Hand-over note: visit to the national medical supplies agency

Their depots stack cartons on pallets by hand, and back injuries have released the money. They want a six-axis collaborative palletizing arm on its own pedestal, with a wrist camera to find cartons and a vacuum gripper. It goes to open tender as a framework for 400 sets a year. Bids are scored on price and on repair by the agency's own technicians.

What they need:
- Cartons of about 300 x 330 x 200 mm, up to 10 kg, held level. Six a minute, placed within 3 mm.
- Carton centres up to 1.5 m from the pedestal's centre, from the first layer on a 145 mm pallet to a stack top at 1.5 m.
- 25 kg at the flange at full reach, gripper included and tool pointing down, because heavier grippers will follow. Their tools fit ISO 9409-1-50-4-M6.
- Base and tool turn at least 300° either way, so that labels can face outward.
- People work alongside without a fence: ISO 10218-1 and ISO/TS 15066.
- After an emergency stop the carton stays held, and the load sinks by 15 mm at most.
- Supply is 48 V DC, 600 W typical. There is no compressed air.
- The arm is hosed down: IP65, 0 to 50 °C.
- The pedestal fits a floor space of 800 x 650 mm. The floor may be drilled. Some depots have mezzanines, so the installed mass is 240 kg at most, without the control cabinet.
- A technician with hand tools changes a joint's drive electronics in 30 minutes, with the arm standing.

To win we need a price near €45,000 a set, which leaves about €24,000 for our works cost. Processes and suppliers are open.

## Design

**How high, and how long**

I start from the worst carton: centre 1.5 m out, top face at 1.5 m. With the tool pointing down, the stack from wrist axis to cup lips is 341 mm: 166 to the flange and 175 of adapter, changer, gripper and cups. The wrist axis J4 must therefore rise to 1841 mm.

A base bolted to the floor would put the shoulder axis at 250 mm. With links of 930 and 817 mm, the tool axis would then get only √(1747² − 1591²) + 155 = 877 mm forward of the shoulder axis. So the arm stands on a pedestal with its mounting face at 800 mm and its shoulder at 1050 mm. The same links now reach about 1.7 m at that height. At 1.5 m the elbow is still well bent, since J2 to J4 needs 1545 of the 1747 mm, and the arm keeps clear of its straight, singular pose.

**What each axis carries**

Full reach is 930 + 817 + 155 = 1902 mm. There, 25 kg puts 25 x 9.81 x 1.902 = 466 N m on J2. My link masses, still estimates, come to about 47.5 kg m and add another 466. J2 must hold about 932 N m.

A planetary gear's backlash hurts here: one arc minute at 1.9 m is 0.55 mm. I take strain wave gears with frameless motors.

| Axis | Motor x ratio x 0.75 | Rated | Load, tool down |
|---|---|---|---|
| J1, J2 | 8.2 N m x 160 | 980 N m | J2: 932 N m |
| J3 | 4.3 N m x 160 | 515 N m | about 390 N m |
| J4 to J6 | 1.25 N m x 100 | 93 N m | J4: about 60 N m |

One joint size throughout would be cheapest to stock. But a 20 kg shoulder module in place of the 11 kg elbow module adds 9 x 9.81 x 0.93 = 82 N m to J2, which has only 48 to spare. I settle on three sizes with one internal layout, and share the end plate, carrier and drive board between shoulder and elbow.

At 100°/s J2's motor turns at 2667 rpm. Rated torque at that speed is 980 x 1.75 = 1.7 kW. The motor rail gives 48 x 20 = 960 W lasting and 60 A for seconds, so fast lifts at full stretch are short bursts.

**Inside a joint**

From the cap inward come drive board, encoder, brake, motor, gear and output. One crossed roller bearing, 120 x 180 x 25 at the shoulders, takes thrust and tilting together. A second encoder ring sits on a tube bonded to the output, so the controller sees the output's angle after the gear's wind-up.

Turning 300° rules out cables outside the arm, which would wrap round it. The bus runs through that tube instead, in a 20 mm bore at the larger joints and 14 mm at the wrists, as loose fine-stranded wires that twist. The axes then turn 360° either way, except the elbow with 166°.

**Castings, tube and the price**

The shoulder housing would need a billet of about 212 x 240 x 256 mm, or 35 kg, most of it chips. Die casting would need a costly tool for each housing, at 400 to 800 pieces a year. The price aim settles it: housings, base, upper arm cone and forearm elbow are sand cast in A356 and machined where they meet other pieces. Walls are 6, 5 and 4 mm on the three housing sizes.

The straight lengths are 6061 tube, 160 x 5 and 120 x 5 mm. The upper tube sees about 19 MPa where it is bored to 151 mm, taking the full 1600 N m of brake torque. Even with half the wall lost to countersinks that is under 40 MPa, or 120 with a notch factor of three, and 6061-T6 yields at about 240, so stiffness and screw heads set the wall. In steel the same tube would weigh nearly 7 kg more.

Gear cases, retainers, stator supports and hubs are turned from hollow bar. Hubs and output flanges are 7075 for their threads and screw seats. Caps are moulded in PC-ABS.

Links join by spigots with radial countersunk screws. One screw in each ring is 2° out of step, so a seam goes together one way only. An O-ring seals the seam and a rubber band covers the heads.

**Pedestal**

Ballast would break the mass limit, so the pedestal is anchored. The column is a 273 x 6 mm steel tube welded between a 680 x 560 mm foot and a round head. If the shoulder brake slips at 10 x 160 = 1600 N m, each anchor on one side of the 480 mm spacing takes about 1.7 kN from that torque alone. A stopped swing also pushes sideways, 1050 mm up; that must be added before anchors and mezzanine floors are approved.

An aluminium top plate and a 15 mm steel adapter plate lie on the head. The base sits on two dowels and eight M12 bolts. A step clamp also bears on its rim; the bolts carry the load without it, as 1600 N m pulls the worst one with 3.2 kN and an M12 of grade 12.9 bears over 80. Two routed HDPE rings and a rolled aluminium shroud close the pedestal.

**Stopping, and the tool end**

Four 48 V rails enter at the base: motor power, an auxiliary rail, and two stop channels. One channel alone feeds the brakes and the other the gate drivers, so cutting either stops the arm without a processor. The auxiliary rail stays on and keeps the gripper's pump running.

With no air on site, I buy an electric vacuum gripper. Its four cups have lips 38 mm across inside: 4536 mm² at 0.06 N/mm² gives 272 N, or nearly 14 kg with a factor of two. It hangs on a manual changer, 38 mm off the tool axis. The camera sits beside the flange, its window about 95 mm above the cup lips. The gripper's lead loops back to a socket on the end module, because along the arm it could not follow the turns.

**Building and repairing it**

Motor, brake and gear are built as a cartridge, which slides into the housing from the output side. Carrier and drive board go in from the cap side, and each joint is tested on the bench. The forearm is built on the bench too, round J4 and its wires. Then the arm is built upward from the pedestal, with the wires fed straight through each hollow shaft as its seam closes. Caps and gripper go on last.

Each housing's mouth slopes at 27°, low on the side away from the branch, so the board and its plugs stand clear of the rim on that side. To change a board, the technician removes the cap, unplugs the wires, unscrews the earth terminal whose wires come through the board, takes out the split grommet and undoes the board's four screws. A motor or gear needs the joint taken out of the arm.

**Check against the brief**

Three changes asked for below are not yet in the model that follows: the control box's delayed stop, the IP65 rating of gripper and changer, and the laser scanners, because their places depend on where the pallets stand, and that isn't settled. The arm can't be released until they are in.

- Reach: met, about 1.7 m at the 1.5 m stack top. At 1.5 m out, the first layer needs √(1327² + 364²) = 1376 of the 1747 mm.
- 25 kg at full reach, tool down: to be tested. J2's motor gives 980 N m against 932, or 941 with the gripper turned outward. That is 4% spare on estimated masses, so a heat run must confirm it. The gear may average 1096 N m but is rated at 688, so constant work at full stretch would cut its life to about (688 / 941)³ = 39%; its hours must be worked out from the depots' real loads before release.
- 10 kg cartons: met for a straight lift of a centred carton with a tight surface, nearly 14 kg; fast swings and porous card are to be tested. The cups do not match the arm's 25 kg.
- Turning: met at the base, 360° against 300°. The tool's range is the same, but isn't shown to last until the wrist wires pass their life test.
- Tool interface: met, four M6 on a 50 mm circle, with a 31.5 mm recess and a 6 mm pin hole.
- Six a minute, cartons held level, 3 mm, 600 W typical: to be tested.
- Contact limits: missed at full speed. At 100°/s and full reach the tool passes at 1.902 x 1.75 = 3.3 m/s. A 10 kg carton alone, against a 40 kg chest, may strike at only 280 / √(8 x 25,000) = 0.63 m/s under ISO/TS 15066. Safety laser scanners, placed where stacked pallets can't hide anyone from them, must slow the arm before anyone comes within its reach. Their number, their places round the pallets, the distance at which they must see someone and the slow speed have to be worked out and tested, and that speed may cost the six a minute while people are near.
- Stop functions under the two standards: to be tested.
- Carton held after an emergency stop: to be tested. The pump stays on, but the brakes may stop a fast swing hard enough to slide a 10 kg carton on its cups. The control box must therefore let the drives slow the arm first, no harder than the cups are shown to hold, and cut motor power and the stop channels together after a short set time, whether or not the arm has slowed; the longer stopping path widens the zone that the scanners watch. Sink: estimated at 8 mm, to be tested.
- IP65 and 0 to 50 °C: to be tested. The camera's covers only shield parts that are sealed as bought. Gripper and changer have no rating yet, and must be bought to IP65.
- Floor space: met, 680 x 560 mm of 800 x 650.
- Mass: met by estimate, 212 kg, which leaves 28 for the scanners.
- Board change in 30 minutes: to be tested.
- Works cost: not costed. Sand castings, shared joint parts and the welded pedestal serve it; the scanners add to it.

Three weak spots remain. With the flange turned level, 25 kg centred in a carton 0.44 m from J4 asks for 108 N m, above the wrist's 93, so heavy loads stay upright. No axis has a hard stop; the controller keeps the ranges, so its limits must be proved safety-rated under ISO 10218-1. The wrist wires twist by an estimated 3310° a metre of the 3440 they bear, which needs a life test.

design.py (build123d, millimetres) builds the pieces and their assembly, and ends with product, the parts list, where each made piece names the folder of its shop programs. Its other words: bodies: what moves as one, the first standing still; joins: how the copies of a body hold; joints: a tree, each at 0 in the pose drawn; couples: gears, screws, belts and cables; order: each copy with the way it comes from, and how far; show: about six seconds of the product at work; stands: false if it is held, hung or bolted down; mounted: what a wall, door or bench holds; yearly: how many are made in a year; spec: the ratings, loads, sizes and flows of such a product; drives: what moves each axis; tools: tool points with their payload; unit: two parts of one bought reducer or screw; harnesses: wires and cables with their ends, holds and runs, cut to length; tolerances: datums, sizes and fits that matter, by piece. Part 1 of 4:

FILE: design.py
"""Six-axis collaborative palletizing arm on its pedestal, with wrist camera and vacuum gripper."""
from math import atan2, cos, degrees, hypot, acos, radians, sin, tan
from types import SimpleNamespace as Sizes
from typing import NamedTuple

from build123d import *


# ---------------------------------------------------------------- axes and pose
MOUNT_HEIGHT = 800  # floor to the base's mounting face
SHOULDER_HEIGHT = 250  # mounting face to J2
UPPER_ARM = 930  # J2 to J3
FOREARM = 817  # J3 to J4
UPPER_ARM_LEAN = 28  # from upright
FOREARM_LEAN = 117.5
BASE_TURN = -28  # of the base on the pedestal
TOOL_TURN = -20

# ---------------------------------------------------------------- fits and fasteners
PLAY = 0.06  # pilots and spigots, off the shaft
BOND = 0.05  # bonded seats
BEARING_GRIP = 0.012  # shafts in ball bearings, m5
SLIDE = 0.02  # off a cable tube, which floats in its bearing
CAM_PLAY = 0.01  # a wave generator on its shaft's nose
SEAT_RUN_OUT = 0.025  # of the turned seats that centre a gear and its motor
NIP = 0.1  # an output bearing's rings, at their full width, stand so far proud of their seats
NIP_PLACE = 0.012  # plus or minus, on the two faces of such a seat, which are turned in one holding
WIDTH_GROUP = (-0.06, -0.07)  # the rings are bought sorted, so that the screws clamp them and still close the faces beside them
RUBBER_GRIP = 0.4  # bushes in their holes
LEAD_IN = 0.5
EDGE_BREAK = 0.5  # on cut edges that a hand meets
SUNK = 0.3  # a countersunk head below a round face
PITCH = {2.5: 0.45, 3: 0.5, 4: 0.7, 5: 0.8, 6: 1, 8: 1.25, 10: 1.5, 12: 1.75, 16: 1.5, 20: 1.5}
CLEARANCE = {2.5: 2.9, 3: 3.4, 4: 4.5, 5: 5.5, 6: 6.6, 8: 9, 10: 11, 12: 13.5}
HEAD = {2.5: 4.5, 3: 5.5, 4: 7, 5: 8.5, 6: 10, 8: 13, 10: 16, 12: 18}  # ISO 4762
KEY = {2.5: 2, 3: 2.5, 4: 3, 5: 4, 6: 5, 8: 6, 10: 8, 12: 10}
COUNTERSUNK_HEAD = 2.24  # times the thread, ISO 10642
SMALL_SCREW = (3, 8)  # button head: readers and camera covers
BOARD_SCREW = (3, 5)
BOARD_POST = (3, 5, 6)  # thread, hexagon's length, stud
BOARD_THICKNESS = 1.6
BOARD_HOLE = 3.2
CLOCKING_PIN = (4, 8)
PIN_SEAT = 3  # of a clocking pin's length lies in its blind hole
PIN_ROOM = (0.1, 0.5)  # round and beyond a spring pin, in the piece that it enters
CORD = 1.5  # O-rings
SEAM_GLAND = 2.1  # the chamfer in a collar's mouth or on a gear case's edge, in which an O-ring lies
SPLINE_GLAND = Sizes(width=2, height=1.15, gap=0.3, edge=0.3)  # round a circular spline, between the rims of gear case and stator support
SEALING_WASHER = 1
EARTH = Sizes(screw=(4, 6), washer=(4.3, 8, 0.5), terminal=0.8, ear=9)  # each ring terminal has its own screw and toothed washer
FLAT_GASKET = (1, 0.8)  # as cut, as squeezed

# ---------------------------------------------------------------- spigot joints between modules and links
# A spigot goes into a collar or tube; countersunk screws, `at` from the shoulder, lie under the seam band.
LARGE_SPIGOT = Sizes(d=188, bore=168, length=20, screw=(6, 20), count=24, at=11.5)
MIDDLE_SPIGOT = Sizes(d=151, bore=135, length=17, screw=(5, 12), count=24, at=9.5)
FOREARM_SPIGOT = Sizes(d=111, bore=95, length=30, screw=(5, 12), count=24, at=10)
SMALL_SPIGOT = Sizes(d=111, bore=95, length=14, screw=(4, 12), count=12, at=8)
DRAW = 0.1  # the countersinks lie further from the shoulder than the threads, so that the heads wedge the collar onto it
ODD_SCREW = 2  # degrees by which one screw is out of step, so that a seam goes together one way only
SPIGOT_GAP = 0.5  # before the spigot's end
SPIGOT_CHAMFER = 1.6
BAND_THICKNESS = 2
BAND_STRETCH = 2  # a band's bore is so much under its seat
TUBE_BAND_WIDTH = 17.5
CONE_BAND_WIDTH = 20.5

# ---------------------------------------------------------------- what sits behind a motor
# Bearings and seals are (bore, outside, width); screws are (thread, length).
LARGE = Sizes(
    name="Large", motor_d=115, gap_d=87, rotor_bore=72, rim=2.8, winding=6.5, slots=24, poles=28,
    d=132, plate=6, bearing=(50, 65, 7), shaft_bore=32,
    pillar=(4, 30, 12, 8), pillar_pcd=124, pillar_screw=(4, 10), notch=21,
    brake_d=112, brake_length=20, brake_seat=46, brake_flats=43, brake_pcd=102, brake_screw=(4, 20),
    ring_seat=40, ring_d=64, reader_pcd=74,
    tube=(20, 26), tube_bearing=(25, 32, 4), tube_seal=(26, 34, 4), bundle=8, earth_pcd=142, earth_at=(330, 250),
    board_d=124, board_pcd=112, motor_at=200, brake_at=110, reader_at=72, amps=28, brake_amps=0.4, gap_pad=(9, -30, 56, 28),
    sockets=dict(J1=(-53, 0), J2=(18, 0), J3=(-2, 16.5), J4=(50.5, 16.5), J5=(-26, -22), J6=(-17, 52), J7=(17, 52), J8=(-53, 16),
                 J9=(-17, 31), J10=(47, 28.8)),
    grams=dict(brake=1070, disc=180, ring=36, tube_ring=12, reader=20))
SMALL = Sizes(
    name="Small", motor_d=70, gap_d=51, rotor_bore=40, rim=2, winding=5, slots=18, poles=20,
    d=84, plate=5, bearing=(30, 42, 7), shaft_bore=20,
    pillar=(3, 22, 10, 6), pillar_pcd=77, pillar_screw=(3, 8), notch=10,
    brake_d=68, brake_length=12, brake_seat=28, brake_flats=26, brake_pcd=60, brake_screw=(3, 12),
    ring_seat=24, ring_d=44, reader_pcd=54,
    tube=(14, 18), tube_bearing=(17, 23, 4), tube_seal=(18, 24, 3), bundle=6, earth_pcd=103, earth_at=(330, 240),
    board_d=93, board_pcd=83, motor_at=200, brake_at=110, reader_at=80, amps=9, brake_amps=0.2, gap_pad=(11, -19.5, 34, 14),
    sockets=dict(J1=(-42, 0), J2=(11, 0), J3=(-13, 14), J4=(34.5, 15.5), J5=(-10, -18.5), J6=(-6, 40), J7=(10, 38.5), J9=(-21.5, 12.5), J10=(20.2, 32.8)),
    grams=dict(brake=220, disc=42, ring=17, tube_ring=6, reader=12))
# The pegs of the power headers: hole, its distance from the socket's place, pitch.
MEGA_FIT, MINI_FIT, NANO_FIT = (3, -7.3, 11.4), (3, 9.3, 8.4), (1.7, 9.68, 7.5)
LARGE.pegs = dict(J1=MINI_FIT, J2=MINI_FIT, J5=MEGA_FIT, J8=NANO_FIT)
SMALL.pegs = dict(J1=NANO_FIT, J2=NANO_FIT)
ARM_AMPS, WRIST_AMPS = 20, 12  # the motor rail's fuses: in the control box, and at the elbow
AIR_GAP = 0.6
MAGNET_OVERHANG = 2
LIP = 1.5  # shoulders that stop bearings and seals
PLATE_LIP = 2.5  # takes the wave generator's thrust toward the cap; the front bearing's shoulder takes it the other way
SHIM, END_PLAY = 0.5, 0.05  # between that lip and the rear bearing; the shim is chosen at assembly, in steps of 0.05
RING_SCREW = (2.5, 3)  # two set screws lock each encoder ring, which comes off for service
NOTCH_DEPTH = 8  # way out for the motor leads
CARRIER_THICKNESS = 4
READER_THICKNESS = 3
READING_GAP = 0.5  # the output's ring is slid along its tube to a gauge on the pillars, and locked there
TRACK = Sizes(margin=2, ramp=2, waist=0.2)  # a cable tube's hard seal track: its length to each side of the seal, and the ramp up to it
GROMMET_BORES = {"Large": 6.5, "Elbow": 5.5, "Small": 4.5, "Tool": 4}  # each a little under its bundle

# ---------------------------------------------------------------- the three joint modules
# A module's z runs along its axis toward the cap, its x along the branch; the two axes cross at the origin.
SHOULDER = Sizes(
    name="Shoulder", d=212, wall=6, branch_d=208, branch=130, blend=14, out=145, band=17, spigot=LARGE_SPIGOT, rear=LARGE,
    rim_z=62, crescent=None, top=148, cap_wall=3, cap_edge=9, dish_d=156, dish=3, dish_slope=8,
    cap_pcd=184, cap_angles=(40, 140, 220, 320), cap_screw=(4, 10), cap_notch=7.5, squeeze=0.6,
    # inside
    cap_foot=125, posts=(35, 110),
    mouth=202, ledge_bore=178, ledge=12, web=12, floor=15, dish_bore=122, bearing=(120, 180, 25), abutment=136, seal=(150, 166, 7),
    case_pcd=190, case_count=16, case_screw=(6, 50), retainer=5, case_d=176, case_bore=130,
    hub_pcd=104, hub_count=12, hub_screw=(8, 30), hub_pilot=80, hub_shoulder=6, pin=(6, 16),
    gear=50, ratio=160, pitch_d=127, cup=56, spline=(170, 22), spline_pcd=150, spline_count=12, spline_screw=(8, 55),
    boss=(40, 80, 10), boss_pcd=60, boss_screw=(12, 30), cam_pcd=47, cam_screw=(4, 25),
    nose_bearing=(65, 85, 10), nose_seal=(60, 72, 5), stack=50, motor_nm=8.2, brake="Large", brake_nm=10,
    gear_nm=688, rated=980, peak=1500,
    grams=dict(spline=1600, cup=640, cam=960, stator=1470, rotor=683))
ELBOW = Sizes(
    name="Elbow", d=168, wall=5, branch_d=164, branch=108, blend=10, out=121, band=15, spigot=MIDDLE_SPIGOT, rear=LARGE,
    rim_z=48, crescent=None, top=112, cap_wall=3, cap_edge=8, dish_d=118, dish=2, dish_slope=6,
    cap_pcd=144, cap_angles=(45, 315), cap_screw=(3, 8), cap_notch=3, squeeze=0.6,
    # inside
    cap_foot=95, posts=(30,),
    mouth=160, ledge_bore=142, ledge=8, web=9, floor=11, dish_bore=97, bearing=(100, 140, 16), abutment=112, seal=(112, 132, 6),
    case_pcd=150, case_count=24, case_screw=(4, 35), retainer=4, case_d=141, case_bore=104,
    hub_pcd=83, hub_count=12, hub_screw=(6, 25), hub_pilot=68, hub_shoulder=4, pin=(5, 14),
    gear=40, ratio=160, pitch_d=101.6, cup=46, spline=(135, 17), spline_pcd=120, spline_count=12, spline_screw=(6, 45),
    boss=(32, 66, 8), boss_pcd=50, boss_screw=(10, 25), cam_pcd=41.5, cam_screw=(4, 20),
    nose_bearing=(55, 68, 7), nose_seal=(50, 58, 4), stack=25, motor_nm=4.3, brake="Elbow", brake_nm=4.5,
    gear_nm=382, rated=515, peak=840,
    grams=dict(spline=850, cup=340, cam=510, stator=922, rotor=368))
WRIST = Sizes(
    name="Wrist", d=128, wall=4, branch_d=125, branch=70, blend=4, out=85, band=12, spigot=SMALL_SPIGOT, rear=SMALL,
    rim_z=35, crescent=(48, 20.5), top=93, cap_wall=2.5, cap_edge=6, dish_d=88, dish=0.5, dish_slope=2,
    cap_pcd=106, cap_angles=(60, 180, 300), cap_screw=(3, 8), cap_notch=4.5, squeeze=0.7,
    # inside
    cap_foot=77, posts=(35, 80),
    mouth=120, ledge_bore=100, ledge=8, web=5, floor=9, dish_bore=67, bearing=(70, 100, 13), abutment=78, seal=(78, 92, 6),
    case_pcd=110, case_count=8, case_screw=(4, 30), retainer=4, case_d=92, case_bore=65,
    hub_pcd=55, hub_count=8, hub_screw=(5, 20), hub_pilot=42, hub_shoulder=3, pin=(4, 10),
    gear=25, ratio=100, pitch_d=63.5, cup=32, spline=(85, 10), spline_pcd=75, spline_count=12, spline_screw=(4, 30),
    boss=(20, 40, 5), boss_pcd=30, boss_screw=(6, 16), cam_pcd=30, cam_screw=(3, 12),
    nose_bearing=(45, 58, 7), nose_seal=(40, 47, 4), stack=18, motor_nm=1.25, brake="Small", brake_nm=2,
    gear_nm=87, rated=93, peak=200,
    grams=dict(spline=210, cup=84, cam=126, stator=272, rotor=113))
RIM_SLANT = 27  # of a housing's opening, and of its cap's edge
CAP_SEAM = 2.5  # between the two, all round
CAP_DRAFT = 1
GASKET_LIP = (1.5, 3)  # thickness, depth in the housing
GASKET_SKIRT = (1, 0.2)  # how far a crescent stands out from the cap, and its grip on it
WRIST_1_BRANCH = 85  # J4's housing reaches further, to meet the forearm tube
BOSS_COUNT = 8  # screws in a flexspline's boss
CAM_COUNT = 4  # screws in a wave generator
HUB_PILOT_LENGTH = 4
FLANGE_FILLETS = (2.5, 1.5, 1)  # at an output flange's boss, collar and floor
DRIVE_PINS = 2  # between housing and gear case, and between hub and output flange
LUG = Sizes(thickness=10, spot=2, stud=8)  # cast in a housing for each post that the cap is screwed to
# The deep side of the elbow's cap is screwed through its wall to a bracket that lies on two lugs
CAP_BRACKET = Sizes(z=15, thickness=10, width=8, angles=(130, 230), screw=(3, 20), pad=12, side_angles=(167, 193), side_screw=(4, 12), side_hole=4.1)


def lay_out_rear(r):
    """Stations behind a motor, from the end plate's seat."""
    r.z_bearing = r.plate - PLATE_LIP - SHIM - END_PLAY - r.bearing[2]
    r.z_brake_end = r.plate + r.brake_length
    r.z_ring = r.z_brake_end - 3
    r.z_shaft_end = r.z_brake_end + 4.5
    r.z_tube_ring = r.z_shaft_end + 0.7
    r.z_carrier = r.plate + r.pillar[1]
    r.z_deck = r.z_carrier + CARRIER_THICKNESS
    r.z_reader = r.z_carrier - READER_THICKNESS
    r.z_track = r.z_reader - READING_GAP
    r.z_board = r.z_deck + BOARD_POST[1]
    r.board_hole = r.tube[0]
    r.guard_seat = r.tube[0] + 2


def lay_out(s):
    """Stations along a module's axis, from the output flange to the motor's end plate."""
    s.z_web = -s.out + s.spigot.length + SPIGOT_GAP
    s.z_end = s.z_web + 1
    s.z_retainer = s.z_web + s.web + 1
    s.z_bearing = s.z_retainer + s.case_screw[0] + s.retainer
    s.z_shoulder = s.z_bearing + s.bearing[2]
    s.z_ledge = s.z_shoulder + 7
    s.z_room = s.z_ledge + s.ledge
    s.z_hub = s.z_bearing - HUB_PILOT_LENGTH
    s.z_cup = s.z_shoulder + s.hub_shoulder
    s.z_support = s.z_cup + s.cup
    s.z_spline = s.z_support - s.spline[1]
    s.z_gland = s.z_spline + (s.spline[1] - SPLINE_GLAND.height) / 2
    s.z_spline_screw = s.z_support + round(1.6 * s.spline_screw[0]) - s.spline_screw[1]
    s.z_nose = s.z_support - 2.3
    s.z_nose_seal = s.z_support + 2 * LIP
    s.z_nose_bearing = s.z_nose_seal + s.nose_seal[2] + 0.5
    s.z_floor = s.z_nose_bearing + s.nose_bearing[2]
    s.z_stack = s.z_floor + 1.5 + s.rear.winding
    s.z_back = s.z_stack + s.stack + s.rear.winding + 3
    s.z_tube_seal = s.z_nose + s.rear.tube_seal[2] + LEAD_IN
    s.z_tube_seat = s.z_back + s.rear.z_ring
    s.z_tube_end = s.z_back + s.rear.z_deck + 1.5
    s.cap_z = s.rim_z + CAP_SEAM
    s.collar_d = s.d - 2
    s.band_seat = s.collar_d - 2 * BAND_THICKNESS


for rear in (LARGE, SMALL):
    lay_out_rear(rear)
for size in (SHOULDER, ELBOW, WRIST):
    lay_out(size)

# ---------------------------------------------------------------- base and links
BASE = Sizes(d=280, rim=26, height=SHOULDER_HEIGHT - SHOULDER.out, neck=10, wall=9, foot=15, bore=190, edge=1,
             bolt_x=124, bolt_y=12, bolt=(12, 25), bolt_well=(20, 14), pocket_x=110, pocket_width=50, pocket_corner=11, lip_short=4,
             pin=(8, 20), pin_pcd=236, pin_slot=2, pin_proud=8, notch=(10, 26, 3), notch_angles=(-35, 145),
             socket_at=135, socket_z=52, socket_x=116, socket_thread=20, socket=(28, 24, 20, 14), spot_d=36)
BASE_COVER = Sizes(d=221, thickness=2, recess=(222, 6), pcd=206, count=8, screw=(4, 10), post=(4, 30, 8), post_at=225)
EARTH_LUG = Sizes(tip=62, screw_x=69, screw_y=7, face_x=78, width=28, bottom=9, face=19, top=21.5)  # under the base's socket
CONE = Sizes(length=153, waist_d=176, waist_z=85, end_d=162, wall=5, lap=45, bond_line=0.2, pin=(6, 10), pin_angles=(150, 210))
UPPER_TUBE = Sizes(d=160, wall=5, length=UPPER_ARM - SHOULDER.branch - CONE.length - ELBOW.branch)
BEND = Sizes(d=166, wall=5, out=80, top=86, edge=12, branch_d=124, branch=100, blend=10)  # the forearm's elbow piece
FORE_TUBE = Sizes(d=120, wall=5, length=FOREARM - BEND.branch - WRIST_1_BRANCH)
TIE = Sizes(width=4.8, thickness=1.3, head=(8, 7, 7), on_upper_tube=3, on_fore_tube=(74, 598), mount=(19, 19, 6), mount_z=45)

# ---------------------------------------------------------------- end module, camera and gripper; z = 0 at J6's collar
END = Sizes(d=126, length=59, floor=7, pilot=40, pcd=66, count=6, screw=(5, 16), flat_x=60,
            socket_angles=(270, 225), socket_z=-24, socket_x=59, socket_thread=16, socket=(18, 6, 12, 13), spot_d=21,
            pin_at=90, lead_slot=(16, 8), lead_hole_x=42.5, lead_hole_at=337.5, cable_hole=12, cable_z=-38, cable_d=2.6, seal_length=6, seal_depth=9,
            earth_pcd=85, earth_at=60)
TOOL_BOARD = Sizes(d=76, pcd=66, start=30, count=3, post=(3, 10, 6), tall_post=(3, 25, 6), relief=(1.5, 22, 9),  # relief plate: thickness, hub, arm
                   sockets=dict(J1=(16, -1.25), J2=(0, 3), J3=(-24, -4), J4=(2, -19), J5=(24, 0), J6=(22, -19), J7=(3.6, 13)))
LIGHT = Sizes(d=121, bore=113, height=9, board=(80, 110), pcd=88, start=22.5, count=4, screw=(2.5, 6), hole=2.7, lamps=8)
FLANGE = Sizes(d=119, thickness=7, neck=78, face=-81,
               boss=63, recess=(31.5, 6), pcd=50, thread=6, pin=(6, 12))  # ISO 9409-1-50-4-M6
POD = Sizes(x=110, width=84, depth=76, top=15, seam=-75, bottom=-163, edge=12, wall=2.5, draft=2.5, hood_draft=2,
            window=(58, 2), window_hole=52, button_z=(-18, -51), button_hole=16.2, button_depth=26)
BRACKET = Sizes(width=36, top=-20, step=-58, back=78, shelf=18, screw=(4, 25), screw_y=11, screw_z=(-27, -49), cover_y=10)
CAMERA = Sizes(width=34, length=42, lens=(28, 26), lamp=(50, 12, 6), pitch=24, screw=(3, 22), cable_hole=14)
ADAPTER = Sizes(width=88, thickness=16, offset=38, screw=(6, 16), sunk=9, pcd=74, angles=(60, 120, 240, 300))
CHANGER = Sizes(d=103, length=26, bore=56, screw=(6, 25), grip=14, socket_z=-8, button=(16, 5), button_at=5,
                lock=(8, 30), lock_z=-18, lock_reach=8, lock_angles=(30, 210, 270), key=(8, 8), key_pcd=78, key_angles=(0, 165))
GRIPPER = Sizes(width=147, depth=136, neck=98, shoulder=44, cover=38, brow=14, body=69, flank=64, foot=125, corner=5,
                cup_d=42, cup_length=26, cup_pitch=48)
CARTON = (295, 330, 195)
CARTON_OFFSET = 20

# ---------------------------------------------------------------- pedestal
OVAL = Sizes(end_x=105, end_r=200, side_y=84, side_r=334, offset=-35, turn=10)  # four arcs round the outer ring
PLATE = Sizes(inset=45, adapter=15, top=20, notch=(55, 90), bore=60, pcd=170, count=8, screw=(12, 55), edge=2)
RING = Sizes(upper_inset=24, upper=22, lower=24, lip=14, lip_play=3, lip_lead=3, inner_inset=86, edge=2, notch=40, screw=(6, 60), hole=10.5, sunk=12, sunk_d=14,
             sleeve=(6.4, 10), washer=(6.4, 12, 1.6), screws=[(x, y) for x in (-150, 150) for y in (-138, 138)])
SHROUD = Sizes(inset=2, thickness=2, screw=(4, 12), hole=5, angles=(75, 90, 105))
FOOT = Sizes(size=(680, 560, 15), corner=40, anchors=(600, 480), anchor_hole=18, drain=8, drains=((-100, 0), (100, 0)))
COLUMN = Sizes(d=273, wall=6, head_d=300, head=20)
# The step clamp in the base's front pocket: its x runs along the strap toward the base, from the screw.
CLAMP = Sizes(at=(-95, -152), turn=31, screw=(10, 55), spare_hole=-20)
STEPS = Sizes(rise=6, run=2, count=9, first=-33, play=0.3)  # the lowest tread is level with the base's rim; first: the riser behind it
STEP_BLOCK = Sizes(width=55, top=16, ledge=3, aside=11)
BLOCK_PIN = Sizes(x=-47, hole=8.1, depth=10)  # a dowel like the base's locates the block
STRAP = Sizes(width=48, steps=3, nose=50, nose_width=30, taper=16, corner=4, holes=3, hole_pitch=22)
STEP_BLOCK.height = BASE.rim + STEPS.count * STEPS.rise
STEP_BLOCK.back = STEPS.first - (STEPS.count - 1) * STEPS.run - STEP_BLOCK.top
STEP_BLOCK.front = STEPS.first + STEP_BLOCK.ledge
STRAP.thickness = STRAP.steps * STEPS.rise
END.cable_seal = (END.cable_d, END.cable_hole - BOND, END.seal_length)
LIGHT.ring_height = LIGHT.height - 2 * FLAT_GASKET[1]
Z_TOP_PLATE = MOUNT_HEIGHT - PLATE.adapter - PLATE.top
Z_LOWER_RING = Z_TOP_PLATE - RING.upper - RING.lower
RING.grip = RING.upper + RING.lower + RING.lip - RING.sunk
COLUMN.length = Z_TOP_PLATE - COLUMN.head - FOOT.size[2]
SHROUD.height = Z_LOWER_RING - FOOT.size[2] - 1

UP = (Align.CENTER, Align.CENTER, Align.MIN)
DOWN = (Align.CENTER, Align.CENTER, Align.MAX)
X, Y, Z = Vector(1, 0, 0), Vector(0, 1, 0), Vector(0, 0, 1)


# ================================================================ features
class Holes(NamedTuple):
    """A circle of holes that start at z and run `depth` along the axis, downward if it is negative."""
    kind: str  # drill, counterbore, ream or tap
    d: float
    pcd: float
    count: int
    z: float
    depth: float
    start: float = 0
    blind: bool = False

    @property
    def points(self):
        return [polar(self.pcd / 2, self.start + k * 360 / self.count) for k in range(self.count)]


class Round(float):
    """A fillet's radius, where a profile's square corner would take a chamfer."""


def polar(radius, angle):
    return radius * cos(radians(angle)), radius * sin(radians(angle))


def tap_drill(thread):
    return round(thread - PITCH[thread], 2)


def run_out(thread):
    """Drilled depth past a blind thread."""
    return 2 * PITCH[thread]


def outline(profile):
    """Corners (radius, z) of a turned profile that is given as (diameter, z) or (diameter, z, chamfer)."""
    points, corners = [Vector(p[0] / 2, p[1]) for p in profile], []
    for k, (p, here) in enumerate(zip(profile, points)):
        beside = (points[k - 1], points[(k + 1) % len(points)])
        corners += [here + (q - here).normalized() * p[2] for q in beside] if len(p) > 2 else [here]
    return [(c.X, c.Y) for k, c in enumerate(corners) if (c - corners[k - 1]).length > 1e-6]


def fillets(profile):
    return [p for p in profile if isinstance(p[-1], Round)]


def section(profile, plane=Plane.XZ):
    with BuildSketch(plane) as sketch:
        Polygon(*outline([p[:2] if p in fillets(profile) else p for p in profile]), align=None)
        for d, z, radius in fillets(profile):
            fillet(sketch.vertices().sort_by_distance((d / 2, z))[0], radius)
    return sketch.sketch


def ring_profile(bore, outside, z0, z1, edge=None):
    edges = (edge,) if edge else ()
    return [(bore, z0, *edges), (outside, z0, *edges), (outside, z1, *edges), (bore, z1, *edges)]


def cut_holes(*circles):
    for h in circles:
        align = UP if h.depth > 0 else DOWN
        with Locations(*[(x, y, h.z) for x, y in h.points]):
            Cylinder(h.d / 2, abs(h.depth), align=align, mode=Mode.SUBTRACT)
            if h.kind == "tap" and h.blind:
                Cylinder(tap_drill(h.d) / 2, abs(h.depth) + run_out(h.d), align=align, mode=Mode.SUBTRACT)


def sink(places, d, depth):
    """Plain holes, each against the z of its place."""
    with Locations(*places):
        Cylinder(d / 2, depth, align=DOWN, mode=Mode.SUBTRACT)


def radial(radius, angle, z):
    """A place on a round face, with its z pointing outward."""
    return Rot(0, 0, angle) * Pos(radius, 0, z) * Rot(0, 90, 0)


def screw_ring(spigot, d):
    """The radial screws of a spigot joint on diameter d; the shoulder is z = 0 and the spigot points up."""
    return [radial(d / 2, (k + 0.5) * 360 / spigot.count + ODD_SCREW * (k == 0), spigot.at) for k in range(spigot.count)]


def countersinks(spigot, d):
    return [Pos(0, 0, DRAW) * p for p in screw_ring(spigot, d)]


CLOCKING_HOLE = (CLOCKING_PIN[0] + PIN_ROOM[0], CLOCKING_PIN[1] - PIN_SEAT + PIN_ROOM[1])


def pin_radius(spigot):
    return spigot.bore / 2 + 3.2


def spigot_profile(spigot, z):
    return [(spigot.d - PLAY, z), (spigot.d - PLAY, z + spigot.length, SPIGOT_CHAMFER), (spigot.bore, z + spigot.length)]


def tap_spigot(spigot, place):
    sink([place * p for p in screw_ring(spigot, spigot.d)], spigot.screw[0], (spigot.d - spigot.bore) / 2 + 0.5)
    sink([place * Pos(pin_radius(spigot), 0, spigot.length)], *CLOCKING_HOLE)


def countersink_collar(spigot, d, place):
    thread = spigot.screw[0]
    with Locations(*[place * p for p in countersinks(spigot, d + 1)]):
        CounterSinkHole(CLEARANCE[thread] / 2, COUNTERSUNK_HEAD * thread / 2 + SUNK + 0.5, (d - spigot.d) / 2 + 0.8, 90)


def slanted(z, angle):
    """The plane of a cap's seam, which rises toward the branch."""
    return Plane((0, 0, z), z_dir=(-sin(radians(angle)), 0, cos(radians(angle))))


def branch_end(length):
    return Plane((length, 0, 0), x_dir=Z, z_dir=X).location


BRANCH_SECTION = Plane((0, 0, 0), x_dir=Z, z_dir=Y)  # a profile's z runs along the branch


def tee(d, z0, z1, branch_d, branch, blend):
    """A barrel along z with a blended branch along x."""
    with BuildPart() as body:
        with Locations((0, 0, z0)):
            Cylinder(d / 2, z1 - z0, rotation=(0, 0, 180), align=UP)
        with Locations(branch_end(0)):
            Cylinder(branch_d / 2, branch, align=UP)
        fillet([e for e in body.edges() if e.geom_type not in (GeomType.LINE, GeomType.CIRCLE)], blend)
    return body.part


# ================================================================ joint modules: housing and covers
def cap_feet(s):
    return [Rot(0, 0, a) * Pos(s.cap_pcd / 2, 0, s.cap_foot) for a in s.cap_angles]


def post_feet(s, length):
    """Where the cap's posts of this length stand: the short ones toward the branch, where the rim is high."""
    return [foot * Pos(0, 0, -length) for foot in cap_feet(s) if s.posts[foot.position.X < 0] == length]


def cap_radius(s, z):
    return s.d / 2 - (z - s.cap_z / 2) * tan(radians(CAP_DRAFT))


CAP_BRACKET.z_screw = CAP_BRACKET.z + CAP_BRACKET.thickness / 2
CAP_BRACKET.reach = cap_radius(ELBOW, CAP_BRACKET.z + CAP_BRACKET.thickness) - ELBOW.cap_wall
CAP_BRACKET.feet = [Rot(0, 0, a) * Pos(ELBOW.cap_pcd / 2, 0, CAP_BRACKET.z) for a in CAP_BRACKET.angles]
CAP_BRACKET.threads = [radial(CAP_BRACKET.reach, a, CAP_BRACKET.z_screw) for a in CAP_BRACKET.side_angles]
CAP_BRACKET.depth = CAP_BRACKET.reach - (ELBOW.cap_pcd - CAP_BRACKET.width) / 2
CAP_SIDE_SCREWS = [radial(cap_radius(ELBOW, CAP_BRACKET.z_screw), a, CAP_BRACKET.z_screw) for a in CAP_BRACKET.side_angles]


def lug_rows(s):
    """The lugs of a housing, level by level."""
    return [post_feet(s, length) for length in s.posts] + [CAP_BRACKET.feet] * (s is ELBOW)


def lugs(s):
    return [place for row in lug_rows(s) for place in row]


def lug_width(s):
    return s.cap_screw[0] + 5


def spot_face(s):
    """On a lug; the elbow's leaves room for the cap's bracket."""
    return lug_width(s) + (4 if s is ELBOW else 2)


def housing_room(s, branch, bore):
    """What the core leaves hollow behind the ledge and in the branch; the barrel's wall runs on across the branch up to the ledge."""
    wide = s.branch_d - 2 * s.wall
    with BuildPart() as room:
        revolve(section([(0, 0), (wide, 0), (wide, branch - 16), (bore - 1, branch - 6), (0, branch - 6)], BRANCH_SECTION), Axis.X)
        split(bisect_by=Plane.XY.offset(s.z_room))
        with Locations(branch_end(0)):
            Cylinder(bore / 2, branch + s.spigot.length + 5, align=UP)
        with Locations((0, 0, s.z_room)):
            Cylinder(s.d / 2 + 1, s.d, align=DOWN, mode=Mode.SUBTRACT)
            Cylinder(s.d / 2 - s.wall, s.top - s.z_room, rotation=(0, 0, 180), align=UP)
        for place in lugs(s):
            with BuildSketch(Plane(place).offset(LUG.spot)):
                SlotCenterPoint((s.wall, 0), (0, 0), lug_width(s))
            extrude(amount=-LUG.spot - LUG.thickness, mode=Mode.SUBTRACT)
    return room.part


def housing_holes(s):
    return [Holes("tap", s.case_screw[0], s.case_pcd, s.case_count, s.z_ledge, s.ledge),
            Holes("drill", s.pin[0] + PIN_ROOM[0], s.case_pcd, DRIVE_PINS, s.z_ledge, s.ledge, 180 / s.case_count)]


def make_housing(s, branch):
    with BuildPart() as housing:
        add(tee(s.d, s.z_end, s.top, s.branch_d, branch, s.blend))
        split(bisect_by=slanted(s.rim_z, RIM_SLANT), keep=Keep.BOTTOM)
        revolve(section([(s.spigot.bore, branch), *spigot_profile(s.spigot, branch)], BRANCH_SECTION), Axis.X)
        add(housing_room(s, branch, s.spigot.bore), mode=Mode.SUBTRACT)
        mouth = [(0, s.z_end), (s.mouth + 2, s.z_end), (s.mouth, s.z_end + 1), (s.mouth, s.z_ledge),
                 (s.ledge_bore, s.z_ledge), (s.ledge_bore, s.z_room), (0, s.z_room)]
        revolve(section(mouth), Axis.Z, mode=Mode.SUBTRACT)
        cut_holes(*housing_holes(s))
        sink([p * Pos(0, 0, LUG.spot) for p in lugs(s)], spot_face(s), LUG.spot)
        sink(lugs(s), s.cap_screw[0], LUG.thickness)
        tap_spigot(s.spigot, branch_end(branch))
    return housing.part


def cap_body(s, inset):
    """The cap's outside, or with an inset its inside, before the seam is cut."""
    r, top, low = s.d / 2 - inset, s.top - inset, -10
    lean, dish = tan(radians(CAP_DRAFT)), s.dish_d / 2 + inset / 6
    slope = [(dish + s.dish_slope, top), (dish, top - s.dish)]
    with BuildPart() as body:
        with BuildSketch(Plane.XZ) as sketch:
            Polygon((0, low), (r + (s.cap_z / 2 - low) * lean, low), (r - (top - s.cap_z / 2) * lean, top),
                    *slope, (0, top - s.dish), align=None)
            fillet(sketch.vertices().group_by(Axis.Y)[-1].sort_by(Axis.X)[-1], s.cap_edge - inset)
            fillet([sketch.vertices().sort_by_distance(p)[0] for p in slope], s.cap_edge / 2)
        revolve(axis=Axis.Z)
    return body.part


def cap_well(s, wall):
    """A screw's well with its notch in the cap's edge; with a wall, the boss round them."""
    r, height = HEAD[s.cap_screw[0]] / 2 + 0.4 + 0.7 * wall, s.top - s.cap_foot
    with BuildPart() as well:
        with Locations((0, 0, s.cap_wall - wall)):
            Cone(r, r + (height + 3) * tan(radians(CAP_DRAFT)), height + 3, align=UP)
        with BuildSketch(Plane.XY.offset(height - s.cap_notch - wall)):
            with Locations((15, 0)):
                SlotCenterToCenter(30, 2 * r + 2)
        extrude(amount=s.cap_edge + 3, taper=-2)
    return well.part


def cap_outside(s):
    with BuildPart() as outside:
        add(cap_body(s, 0))
        well = cap_well(s, 0)
        with Locations(*cap_feet(s)):
            add(well, mode=Mode.SUBTRACT)
    return outside.part


def cap_inside(s):
    with BuildPart() as inside:
        add(cap_body(s, s.cap_wall))
        boss = cap_well(s, s.cap_wall)
        with Locations(*cap_feet(s)):
            add(boss, mode=Mode.SUBTRACT)
            Cylinder(CLEARANCE[s.cap_screw[0]] / 2, s.cap_wall, align=UP)
    return inside.part


def make_cap(s):
    with BuildPart() as cap:
        add(cap_outside(s))
        add(cap_inside(s), mode=Mode.SUBTRACT)
        add(below_seam(s), mode=Mode.SUBTRACT)
        if s is ELBOW:
            sink([p * Pos(0, 0, 1) for p in CAP_SIDE_SCREWS], CAP_BRACKET.side_hole, s.cap_wall + 2)
    return cap.part


def cap_bracket_outline():
    b, (start, end) = CAP_BRACKET, CAP_BRACKET.angles
    with BuildSketch() as sketch:
        with BuildLine(mode=Mode.PRIVATE):
            middle = CenterArc((0, 0), ELBOW.cap_pcd / 2, start, end - start)
        SlotArc(middle, b.width)
        with Locations(*[Rot(0, 0, a) * Pos(ELBOW.cap_pcd / 2, 0) for a in b.side_angles]):
            Rectangle(b.depth, b.pad, align=(Align.MIN, Align.CENTER))
        Circle(b.reach, mode=Mode.INTERSECT)
    return sketch.sketch


def make_elbow_cap_bracket():
    b = CAP_BRACKET
    with BuildPart() as bracket:
        extrude(Pos(0, 0, b.z) * cap_bracket_outline(), b.thickness)
        sink([p * Pos(0, 0, b.thickness) for p in b.feet], CLEARANCE[b.screw[0]], b.thickness)
        sink(b.threads, b.side_screw[0], b.depth + 1)
    return bracket.part


def below_seam(s):
    with BuildPart() as below:
        Box(s.d + 60, s.d + 60, 4 * s.top)
        split(bisect_by=slanted(s.cap_z, RIM_SLANT), keep=Keep.BOTTOM)
    return below.part


def gasket_skirt(s):
    """A crescent that lies on the cap's wall, and keeps the gasket under the cap's edge."""
    proud, grip = GASKET_SKIRT
    with BuildPart() as skirt:
        add(cap_body(s, -proud))
        split(bisect_by=slanted(s.rim_z, RIM_SLANT))
        split(bisect_by=slanted(*s.crescent), keep=Keep.BOTTOM)
        add(split(cap_body(s, grip), slanted(s.cap_z + s.squeeze, RIM_SLANT), mode=Mode.PRIVATE), mode=Mode.SUBTRACT)
        Hole((s.d - s.wall) / 2)
    return skirt.part


def make_cap_gasket(s):
    """A pale rim of 40 Shore A rubber, of one thickness all round, with a lip in the housing; on the wrists it has a skirt."""
    bore = s.d - 2 * s.wall - 0.4
    with BuildPart() as gasket:
        revolve(section(ring_profile(bore, s.d, -s.top, s.top)), Axis.Z)
        split(bisect_by=slanted(s.rim_z, RIM_SLANT))
        revolve(section(ring_profile(bore - 2 * GASKET_LIP[0], bore, -s.top, s.top)), Axis.Z)
        split(bisect_by=slanted(s.rim_z - GASKET_LIP[1], RIM_SLANT))
        split(bisect_by=slanted(s.cap_z + s.squeeze, RIM_SLANT), keep=Keep.BOTTOM)
        if s.crescent:
            add(gasket_skirt(s))
    return gasket.part


def make_band(seat, width):
    with BuildPart() as band:
        Cylinder(seat / 2 + BAND_THICKNESS, width, align=UP)
        fillet(band.edges().filter_by(GeomType.CIRCLE), 0.6)
        Hole((seat - BAND_STRETCH) / 2)
    return band.part


# ================================================================ joint modules: turned pieces
def output_flange_profile(s):
    z_band, z_floor = s.z_web - s.band, s.z_bearing - s.floor
    boss, collar, floor = map(Round, FLANGE_FILLETS)
    clamp = [(s.seal[0], s.z_bearing, 1)]
    if s.abutment < s.seal[0]:  # relieved over the rollers
        clamp = [(s.seal[0], s.z_bearing - 1, 1), (s.abutment, s.z_bearing - 1), (s.abutment, s.z_bearing)]
    return [(s.spigot.d, -s.out, SEAM_GLAND), (s.collar_d, -s.out, LEAD_IN), (s.collar_d, z_band), (s.band_seat, z_band),
            (s.band_seat, s.z_web), (s.mouth - 0.6, s.z_web), (s.mouth - 0.6, s.z_web + s.web, 0.3),  # a greased labyrinth before the lip seal
            (s.seal[0], s.z_web + s.web, boss), *clamp, (s.hub_pilot, s.z_bearing, LEAD_IN),
            (s.hub_pilot, z_floor), (s.dish_bore, z_floor, floor), (s.dish_bore, s.z_web, LEAD_IN), (s.spigot.d, s.z_web, collar)]


def output_flange_holes(s):
    return [Holes("drill", CLEARANCE[s.hub_screw[0]], s.hub_pcd, s.hub_count, s.z_bearing, -s.floor),
            Holes("drill", s.pin[0] + PIN_ROOM[0], s.hub_pcd, DRIVE_PINS, s.z_bearing, -s.pin[1] / 2 - PIN_ROOM[1], 180 / s.hub_count, True),
            Holes("drill", CLOCKING_PIN[0], 2 * pin_radius(s.spigot), 1, s.z_web, PIN_SEAT, 0, True)]


def make_output_flange(s):
    with BuildPart() as flange:
        revolve(section(output_flange_profile(s)), Axis.Z)
        cut_holes(*output_flange_holes(s))
        countersink_collar(s.spigot, s.band_seat, Pos(0, 0, -s.out))
    return flange.part


def retainer_profile(s):
    z_heads, boss = s.z_bearing - s.retainer, s.case_pcd - HEAD[s.case_screw[0]] - 2
    return [(s.seal[0] + 4, s.z_retainer), (boss, s.z_retainer, LEAD_IN), (boss, z_heads), (s.mouth - 0.1, z_heads, LEAD_IN),
            (s.mouth - 0.1, s.z_bearing), (s.seal[1], s.z_bearing, LEAD_IN), (s.seal[1], s.z_retainer + LIP),
            (s.seal[0] + 4, s.z_retainer + LIP)]


def retainer_holes(s):
    return [Holes("drill", CLEARANCE[s.case_screw[0]], s.case_pcd, s.case_count, s.z_bearing, -s.retainer)]


def make_retainer(s):
    with BuildPart() as retainer:
        revolve(section(retainer_profile(s)), Axis.Z)
        cut_holes(*retainer_holes(s))
    return retainer.part


def gear_case_profile(s):
    g, z_relief = SPLINE_GLAND, s.z_cup + 1
    z_rim, gland = s.z_gland + g.height - g.gap, s.spline[0] + 2 * g.width
    return [(s.bearing[1], s.z_bearing + NIP, LEAD_IN), (s.mouth - PLAY, s.z_bearing + NIP, SEAM_GLAND - NIP), (s.mouth - PLAY, s.z_ledge, 1),
            (s.case_d, s.z_ledge), (s.case_d, z_rim, g.edge), (gland, z_rim), (gland, s.z_gland), (s.spline[0], s.z_gland, g.edge),
            (s.spline[0], s.z_spline), (s.case_bore, s.z_spline), (s.case_bore, z_relief), (s.seal[1], z_relief), (s.seal[1], s.z_shoulder),
            (s.bearing[1], s.z_shoulder)]


def gear_case_holes(s):
    thread, z_relief = s.spline_screw[0], s.z_cup + 1
    return [Holes("drill", CLEARANCE[s.case_screw[0]], s.case_pcd, s.case_count, s.z_bearing, s.z_ledge - s.z_bearing),
            Holes("drill", CLEARANCE[thread], s.spline_pcd, s.spline_count, z_relief, s.z_spline - z_relief, 15),
            Holes("counterbore", HEAD[thread] + 0.5, s.spline_pcd, s.spline_count, z_relief, s.z_spline_screw - z_relief, 15, True),
            Holes("drill", s.pin[0], s.case_pcd, DRIVE_PINS, s.z_ledge, -s.pin[1] / 2, 180 / s.case_count, True)]


def make_gear_case(s):
    with BuildPart() as case:
        revolve(section(gear_case_profile(s)), Axis.Z)
        cut_holes(*gear_case_holes(s))
    return case.part


def output_hub_profile(s):
    bore, tube = s.rear.guard_seat, s.rear.tube[1] + BOND
    return [(bore, s.z_hub, LEAD_IN), (s.hub_pilot - PLAY, s.z_hub, LEAD_IN), (s.hub_pilot - PLAY, s.z_bearing + NIP),
            (s.bearing[0], s.z_bearing + NIP, LEAD_IN), (s.bearing[0], s.z_shoulder), (s.abutment, s.z_shoulder), (s.abutment, s.z_cup, LEAD_IN),
            (s.boss[0], s.z_cup), (s.boss[0], s.z_cup + 3, 0.3), (tube, s.z_cup + 3, 0.3),
            (tube, s.z_bearing), (bore, s.z_bearing)]


def output_hub_holes(s):
    return [Holes("tap", s.hub_screw[0], s.hub_pcd, s.hub_count, s.z_bearing + NIP, s.hub_screw[1] - s.floor + 1.5 * PITCH[s.hub_screw[0]], 0, True),
            Holes("drill", s.pin[0], s.hub_pcd, DRIVE_PINS, s.z_bearing + NIP, s.pin[1] / 2, 180 / s.hub_count, True),
            Holes("tap", s.boss_screw[0], s.boss_pcd, BOSS_COUNT, s.z_cup, s.z_hub - s.z_cup, 22.5)]


def make_output_hub(s):
    with BuildPart() as hub:
        revolve(section(output_hub_profile(s)), Axis.Z)
        cut_holes(*output_hub_holes(s))
    return hub.part


def cable_tube_seats(s):
    """The ground diameters, as (diameter, from, to): the bonded end with the seal's track, and the seat of encoder ring and bearing."""
    return [(s.rear.tube[1], s.z_bearing, s.z_tube_seal + TRACK.margin), (s.rear.tube_bearing[0] - SLIDE, s.z_tube_seat, s.z_tube_end)]


def cable_tube_profile(s, grinding_stock=0):
    """No shoulder: the seal's lip rides up a ramp onto its track, and ring and bearing take their places whatever the tube's length."""
    bore, ((d, z0, z_ramp), (seat, z_seat, z_end)) = s.rear.tube[0], cable_tube_seats(s)
    waist, d, seat = seat + TRACK.waist, d + 2 * grinding_stock, seat + 2 * grinding_stock
    ground_down = [] if grinding_stock else [(waist, z_seat), (seat, z_seat)]
    return [(bore, z0), (d, z0, LEAD_IN + grinding_stock), (d, z_ramp), (waist, z_ramp + TRACK.ramp), *ground_down,
            (seat, z_end, LEAD_IN + grinding_stock), (bore, z_end, LEAD_IN)]


def make_cable_tube(s):
    with BuildPart() as tube:
        revolve(section(cable_tube_profile(s)), Axis.Z)
    return tube.part


def stator_support_profile(s):
    r, z_rim, z_flange = s.rear, s.z_gland + SPLINE_GLAND.height, s.z_support + 1.75 * s.spline_screw[0]
    room, lip = r.motor_d - 2 * r.rim + 2, s.nose_seal[0] + 3
    return [(s.spline[0], z_rim, SPLINE_GLAND.edge), (s.case_d, z_rim, SPLINE_GLAND.edge), (s.case_d, z_flange, LEAD_IN), (r.d, z_flange),
            (r.d, s.z_back, LEAD_IN), (r.motor_d + BOND, s.z_back, LEAD_IN), (r.motor_d + BOND, s.z_stack), (room, s.z_stack),
            (room, s.z_floor), (s.nose_bearing[1], s.z_floor, LEAD_IN), (s.nose_bearing[1], s.z_nose_bearing),
            (s.nose_seal[1], s.z_nose_bearing, 0.3), (s.nose_seal[1], s.z_nose_seal), (lip, s.z_nose_seal),
            (lip, s.z_support + LIP), (s.case_bore, s.z_support + LIP), (s.case_bore, s.z_support), (s.spline[0], s.z_support)]


def stator_support_holes(s):
    r, thread = s.rear, s.spline_screw[0]
    blind = s.spline_pcd < r.d
    return [Holes("tap", thread, s.spline_pcd, s.spline_count, s.z_support, (2 if blind else 1.75) * thread, 15, blind),
            Holes("tap", r.pillar[0], r.pillar_pcd, 4, s.z_back, r.plate - r.pillar[2] - 1.5, 0, True)]


def make_stator_support(s):
    with BuildPart() as support:
        revolve(section(stator_support_profile(s)), Axis.Z)
        cut_holes(*stator_support_holes(s))
        with Locations(Rot(0, 0, s.rear.motor_at) * Pos(s.rear.d / 2, 0, s.z_back)):
            Box(30, s.rear.notch, NOTCH_DEPTH, align=DOWN, mode=Mode.SUBTRACT)
    return support.part


def rotor_shaft_seats(s):
    """The ground diameters, as (diameter, from, to): nose, front bearing, rear bearing, encoder ring."""
    r = s.rear
    return [(s.nose_seal[0], s.z_nose, s.z_nose_bearing), (s.nose_bearing[0] + BEARING_GRIP, s.z_nose_bearing, s.z_floor),
            (r.bearing[0] + BEARING_GRIP, s.z_back + r.z_bearing, s.z_back + r.plate), (r.ring_seat - PLAY / 2, s.z_back + r.z_ring, s.z_back + r.z_shaft_end)]


def rotor_shaft_profile(s, grinding_stock=0):
    """The nose, with the seal's track, is smaller than the front bearing's bore, which passes it untouched."""
    r, shoulder = s.rear, s.nose_bearing[0] + 4
    collar = max(r.rotor_bore + 6, shoulder)
    step = [(shoulder, s.z_floor + 1.5), (collar, s.z_floor + 1.5)] if collar > shoulder else []
    nose, front, back, ring = (d + 2 * grinding_stock for d, _, _ in rotor_shaft_seats(s))
    seal = r.tube_seal[1]
    z0, z1 = s.z_stack - MAGNET_OVERHANG, s.z_stack + s.stack + MAGNET_OVERHANG
    z_bearing, z_brake, z_ring, z_end = (s.z_back + z for z in (r.z_bearing, r.plate, r.z_ring, r.z_shaft_end))
    return [(r.shaft_bore, s.z_tube_seal), (seal, s.z_tube_seal), (seal, s.z_nose, 0.3), (nose, s.z_nose, 0.8 + grinding_stock), (nose, s.z_nose_bearing),
            (front, s.z_nose_bearing, LEAD_IN + grinding_stock), (front, s.z_floor), (shoulder, s.z_floor), *step,
            (collar, z0), (r.rotor_bore - BOND, z0), (r.rotor_bore - BOND, z1, LEAD_IN),
            (r.bearing[0] + 4, z1), (r.bearing[0] + 4, z_bearing), (back, z_bearing), (back, z_brake, 0.3 + grinding_stock),
            (r.brake_seat - PLAY, z_brake), (r.brake_seat - PLAY, z_ring, LEAD_IN), (ring, z_ring),
            (ring, z_end, LEAD_IN + grinding_stock), (r.shaft_bore, z_end)]


def rotor_shaft_holes(s):
    return [Holes("tap", s.cam_screw[0], s.cam_pcd, CAM_COUNT, s.z_nose, 2 * s.cam_screw[0], 0, True)]


def make_rotor_shaft(s):
    r = s.rear
    with BuildPart() as shaft:
        revolve(section(rotor_shaft_profile(s)), Axis.Z)
        cut_holes(*rotor_shaft_holes(s))
        with Locations(*[(side * (r.brake_flats / 2 + 5), 0, s.z_back + r.plate) for side in (-1, 1)]):  # flats drive the brake hub
            Box(10, r.brake_seat, r.brake_length, align=UP, mode=Mode.SUBTRACT)
    return shaft.part


def end_plate_profile(r):
    seat, pilot = r.bearing[1], r.motor_d + BOND
    return [(seat, r.z_bearing, LEAD_IN), (seat + 6, r.z_bearing, LEAD_IN), (seat + 6, -2), (pilot, -2, LEAD_IN), (pilot, 0),
            (r.d, 0), (r.d, r.plate, LEAD_IN), (seat - 5, r.plate), (seat - 5, r.plate - PLATE_LIP), (seat, r.plate - PLATE_LIP)]


def end_plate_holes(r):
    return [Holes("drill", CLEARANCE[r.pillar[0]], r.pillar_pcd, 4, r.plate, -r.plate),
            Holes("tap", r.brake_screw[0], r.brake_pcd, 3, r.plate, -r.plate - 2, 15)]


def make_end_plate(r):
    with BuildPart() as plate:
        revolve(section(end_plate_profile(r)), Axis.Z)
        cut_holes(*end_plate_holes(r))
    return plate.part


def carrier_outline(r):
    with BuildSketch() as sketch:
        Circle(r.d / 2)
        with PolarLocations(r.board_pcd / 2, 4, 45):
            Circle(4.5)
        for angle in r.earth_at:
            with PolarLocations(r.earth_pcd / 4, 1, angle):
                SlotCenterToCenter(r.earth_pcd / 2, EARTH.ear)
    return sketch.sketch


def carrier_holes(r):
    t = CARRIER_THICKNESS
    return [Holes("drill", CLEARANCE[r.pillar[0]], r.pillar_pcd, 4, t, -t),
            Holes("tap", BOARD_POST[0], r.board_pcd, 4, t, -t, 45),
            Holes("tap", SMALL_SCREW[0], r.reader_pcd, 2, t, -t, r.reader_at + 90),
            *[Holes("tap", EARTH.screw[0], r.earth_pcd, 1, t, -t, angle) for angle in r.earth_at]]


def make_carrier(r):
    """Carries the tube's bearing, the encoder reader and the drive board, whose heat it passes on to its aluminium pillars.
    The earth wires end on its two ears."""
    with BuildPart() as carrier:
        extrude(carrier_outline(r), CARRIER_THICKNESS)
        Hole((r.tube_bearing[1] + BOND) / 2)
        cut_holes(*carrier_holes(r))
    return carrier.part


def drive_board_outline(r):
    with BuildSketch() as sketch:
        Circle(r.board_d / 2)
        Circle(r.board_hole / 2, mode=Mode.SUBTRACT)
    return sketch.sketch


def make_drive_board(r):
    with BuildPart() as board:
        extrude(drive_board_outline(r), BOARD_THICKNESS)
        with PolarLocations(r.board_pcd / 2, 4, 45):
            Hole(BOARD_HOLE / 2)
        for ref, (d, ahead, pitch) in r.pegs.items():
            with Locations(Pos(*r.sockets[ref]) * Pos(ahead, 0)), GridLocations(0, pitch, 1, 2):
                Hole(d / 2)
    return board.part


# ================================================================ base and links
def base_outside():
    """The cast skin, from the mounting face to the spigot's shoulder."""
    return [(BASE.d, 0), (BASE.d - 2, BASE.rim), (SHOULDER.collar_d + 1, BASE.height - BASE.neck), (SHOULDER.collar_d, BASE.height)]

def base_room(bore):
    """The hollow in the base, less the pads behind the bolt pockets and the socket, and the earth lug."""
    top, wide = BASE.height + LARGE_SPIGOT.length + 5, BASE.d - 2 * BASE.wall - 4
    with BuildPart() as room:
        revolve(section([(0, -5), (BASE.bore, -5), (BASE.bore, BASE.foot), (wide, BASE.foot, 4), (wide, BASE.rim - 2),
                         (SHOULDER.collar_d - 12, BASE.height - BASE.neck - 5), (bore, BASE.height - 6), (bore, top), (0, top)]), Axis.Z)
        pad = BASE.pocket_x - BASE.wall
        with Locations(*[Rot(0, 0, a) * Pos(pad + 25, 0, BASE.foot - 4) for a in (0, 90, 180, 270)]):
            Box(50, BASE.pocket_width + 2 * BASE.wall, BASE.height, align=UP, mode=Mode.SUBTRACT)
        with Locations(Rot(0, 0, BASE.socket_at) * Pos(pad + 25, 0, BASE.foot - 4)):
            Box(50, BASE.spot_d + 10, BASE.height, align=UP, mode=Mode.SUBTRACT)
        with Locations(Rot(0, 0, BASE.socket_at) * Pos(EARTH_LUG.tip + 25, 0, EARTH_LUG.bottom)):
            Box(50, EARTH_LUG.width, EARTH_LUG.top - EARTH_LUG.bottom, align=UP, mode=Mode.SUBTRACT)
    return room.part


def base_pocket(inset=0):
    with BuildSketch() as sketch:
        with Locations((BASE.pocket_x + 30, 0)):
            RectangleRounded(60 - 2 * inset, BASE.pocket_width - 2 * inset, BASE.pocket_corner - inset)
    return sketch.sketch


def base_pocket_mouth():
    """What a bolt pocket takes out of the cone's face."""
    (d0, z0), (d1, z1) = base_outside()[1:3]
    with BuildPart() as cut_out:
        with Locations((0, 0, z0)):
            Cone(d0 / 2, d1 / 2, z1 - z0, rotation=(0, 0, 180), align=UP)
        extrude(base_pocket(), BASE.height, mode=Mode.INTERSECT)
    return cut_out.faces().filter_by(GeomType.CONE)[0]


def base_pocket_lip():
    """What breaking the outer edge of a pocket's floor takes away; it stops short of the walls."""
    d, z = base_outside()[1]
    with BuildPart() as lip:
        revolve(section([(d - 4 * EDGE_BREAK, z + EDGE_BREAK), (d + 2 * EDGE_BREAK, z - 2 * EDGE_BREAK), (d + 2 * EDGE_BREAK, z + EDGE_BREAK)]), Axis.Z)
        extrude(base_pocket(BASE.lip_short), BASE.height, mode=Mode.INTERSECT)
    return lip.part


def base_bolts():
    return [Rot(0, 0, a) * Pos(BASE.bolt_x, y, BASE.rim) for a in (0, 90, 180, 270) for y in (-BASE.bolt_y, BASE.bolt_y)]


BASE_PINS = Holes("ream", BASE.pin[0], BASE.pin_pcd, 2, 0, BASE.pin_proud + 1.5, 45, True)  # blind, since they lie outside the gasket
BASE_PIN_HOLE = BASE_PINS._replace(count=1)
BASE_COVER.holes = [Holes("tap", BASE_COVER.screw[0], BASE_COVER.pcd, count, BASE_COVER.recess[1], BASE.foot - BASE_COVER.recess[1], start)
                    for count, start in ((BASE_COVER.count // 2, 25), (BASE_COVER.count // 2, -25), (1, BASE_COVER.post_at))]
BASE_SOCKET = radial(BASE.socket_x, BASE.socket_at, BASE.socket_z)
BASE_EARTHS = [Rot(0, 0, BASE.socket_at) * Pos(EARTH_LUG.screw_x, side * EARTH_LUG.screw_y, EARTH_LUG.face) * Rot(0, 0, 90) for side in (-1, 1)]


def base_pin_slot():
    """The second dowel only sets the turn"""
    with BuildSketch() as sketch:
        with Locations(BASE_PINS.points[1]):
            SlotCenterToCenter(BASE.pin_slot, BASE.pin[0] + PLAY / 2, rotation=BASE_PINS.start)
    return sketch.sketch


def base_notch(angle):
    """For a lever, which lifts the base off its dowels."""
    with BuildSketch() as sketch:
        with Locations(polar(BASE.d / 2, angle)):
            RectangleRounded(2 * BASE.notch[0], BASE.notch[1], 6.5, rotation=angle)
    return sketch.sketch


def make_base():
    foot, *skin, shoulder = base_outside()
    mouth, lip = base_pocket_mouth(), base_pocket_lip()
    with BuildPart() as base:
        revolve(section([(0, 0), (*foot, BASE.edge), *skin, (*shoulder, EDGE_BREAK), *spigot_profile(LARGE_SPIGOT, BASE.height),
                         (LARGE_SPIGOT.bore, BASE.rim), (0, BASE.rim)]), Axis.Z)
        add(base_room(LARGE_SPIGOT.bore), mode=Mode.SUBTRACT)
        for turn in [Rot(0, 0, angle) for angle in (0, 90, 180, 270)]:
            extrude(turn * Pos(0, 0, BASE.rim) * base_pocket(), BASE.height, mode=Mode.SUBTRACT)
            above_floor = base.edges().filter_by_position(Axis.Z, BASE.rim + 1, BASE.height - BASE.neck)
            chamfer([edge for edge in above_floor if (turn * mouth).distance_to(edge @ 0.5) < 0.01], EDGE_BREAK)
            add(turn * lip, mode=Mode.SUBTRACT)
        sink(base_bolts(), CLEARANCE[BASE.bolt[0]], BASE.rim)
        sink(base_bolts(), *BASE.bolt_well)
        Cylinder(BASE_COVER.recess[0] / 2, BASE_COVER.recess[1], align=UP, mode=Mode.SUBTRACT)
        cut_holes(BASE_PIN_HOLE, *BASE_COVER.holes)
        extrude(base_pin_slot(), BASE_PINS.depth, mode=Mode.SUBTRACT)
        for angle in BASE.notch_angles:
            extrude(base_notch(angle), BASE.notch[2], mode=Mode.SUBTRACT)
        sink([BASE_SOCKET * Pos(0, 0, 30)], BASE.spot_d, 30)
        sink([BASE_SOCKET], BASE.socket_thread, 20)
        with Locations(Rot(0, 0, BASE.socket_at) * Pos(0, 0, EARTH_LUG.face)):
            Box(2 * EARTH_LUG.face_x, 2 * EARTH_LUG.width, EARTH_LUG.top, align=UP, mode=Mode.SUBTRACT)
        sink(BASE_EARTHS, EARTH.screw[0], EARTH_LUG.face - EARTH_LUG.bottom)
        tap_spigot(LARGE_SPIGOT, Pos(0, 0, BASE.height))
    return base.part
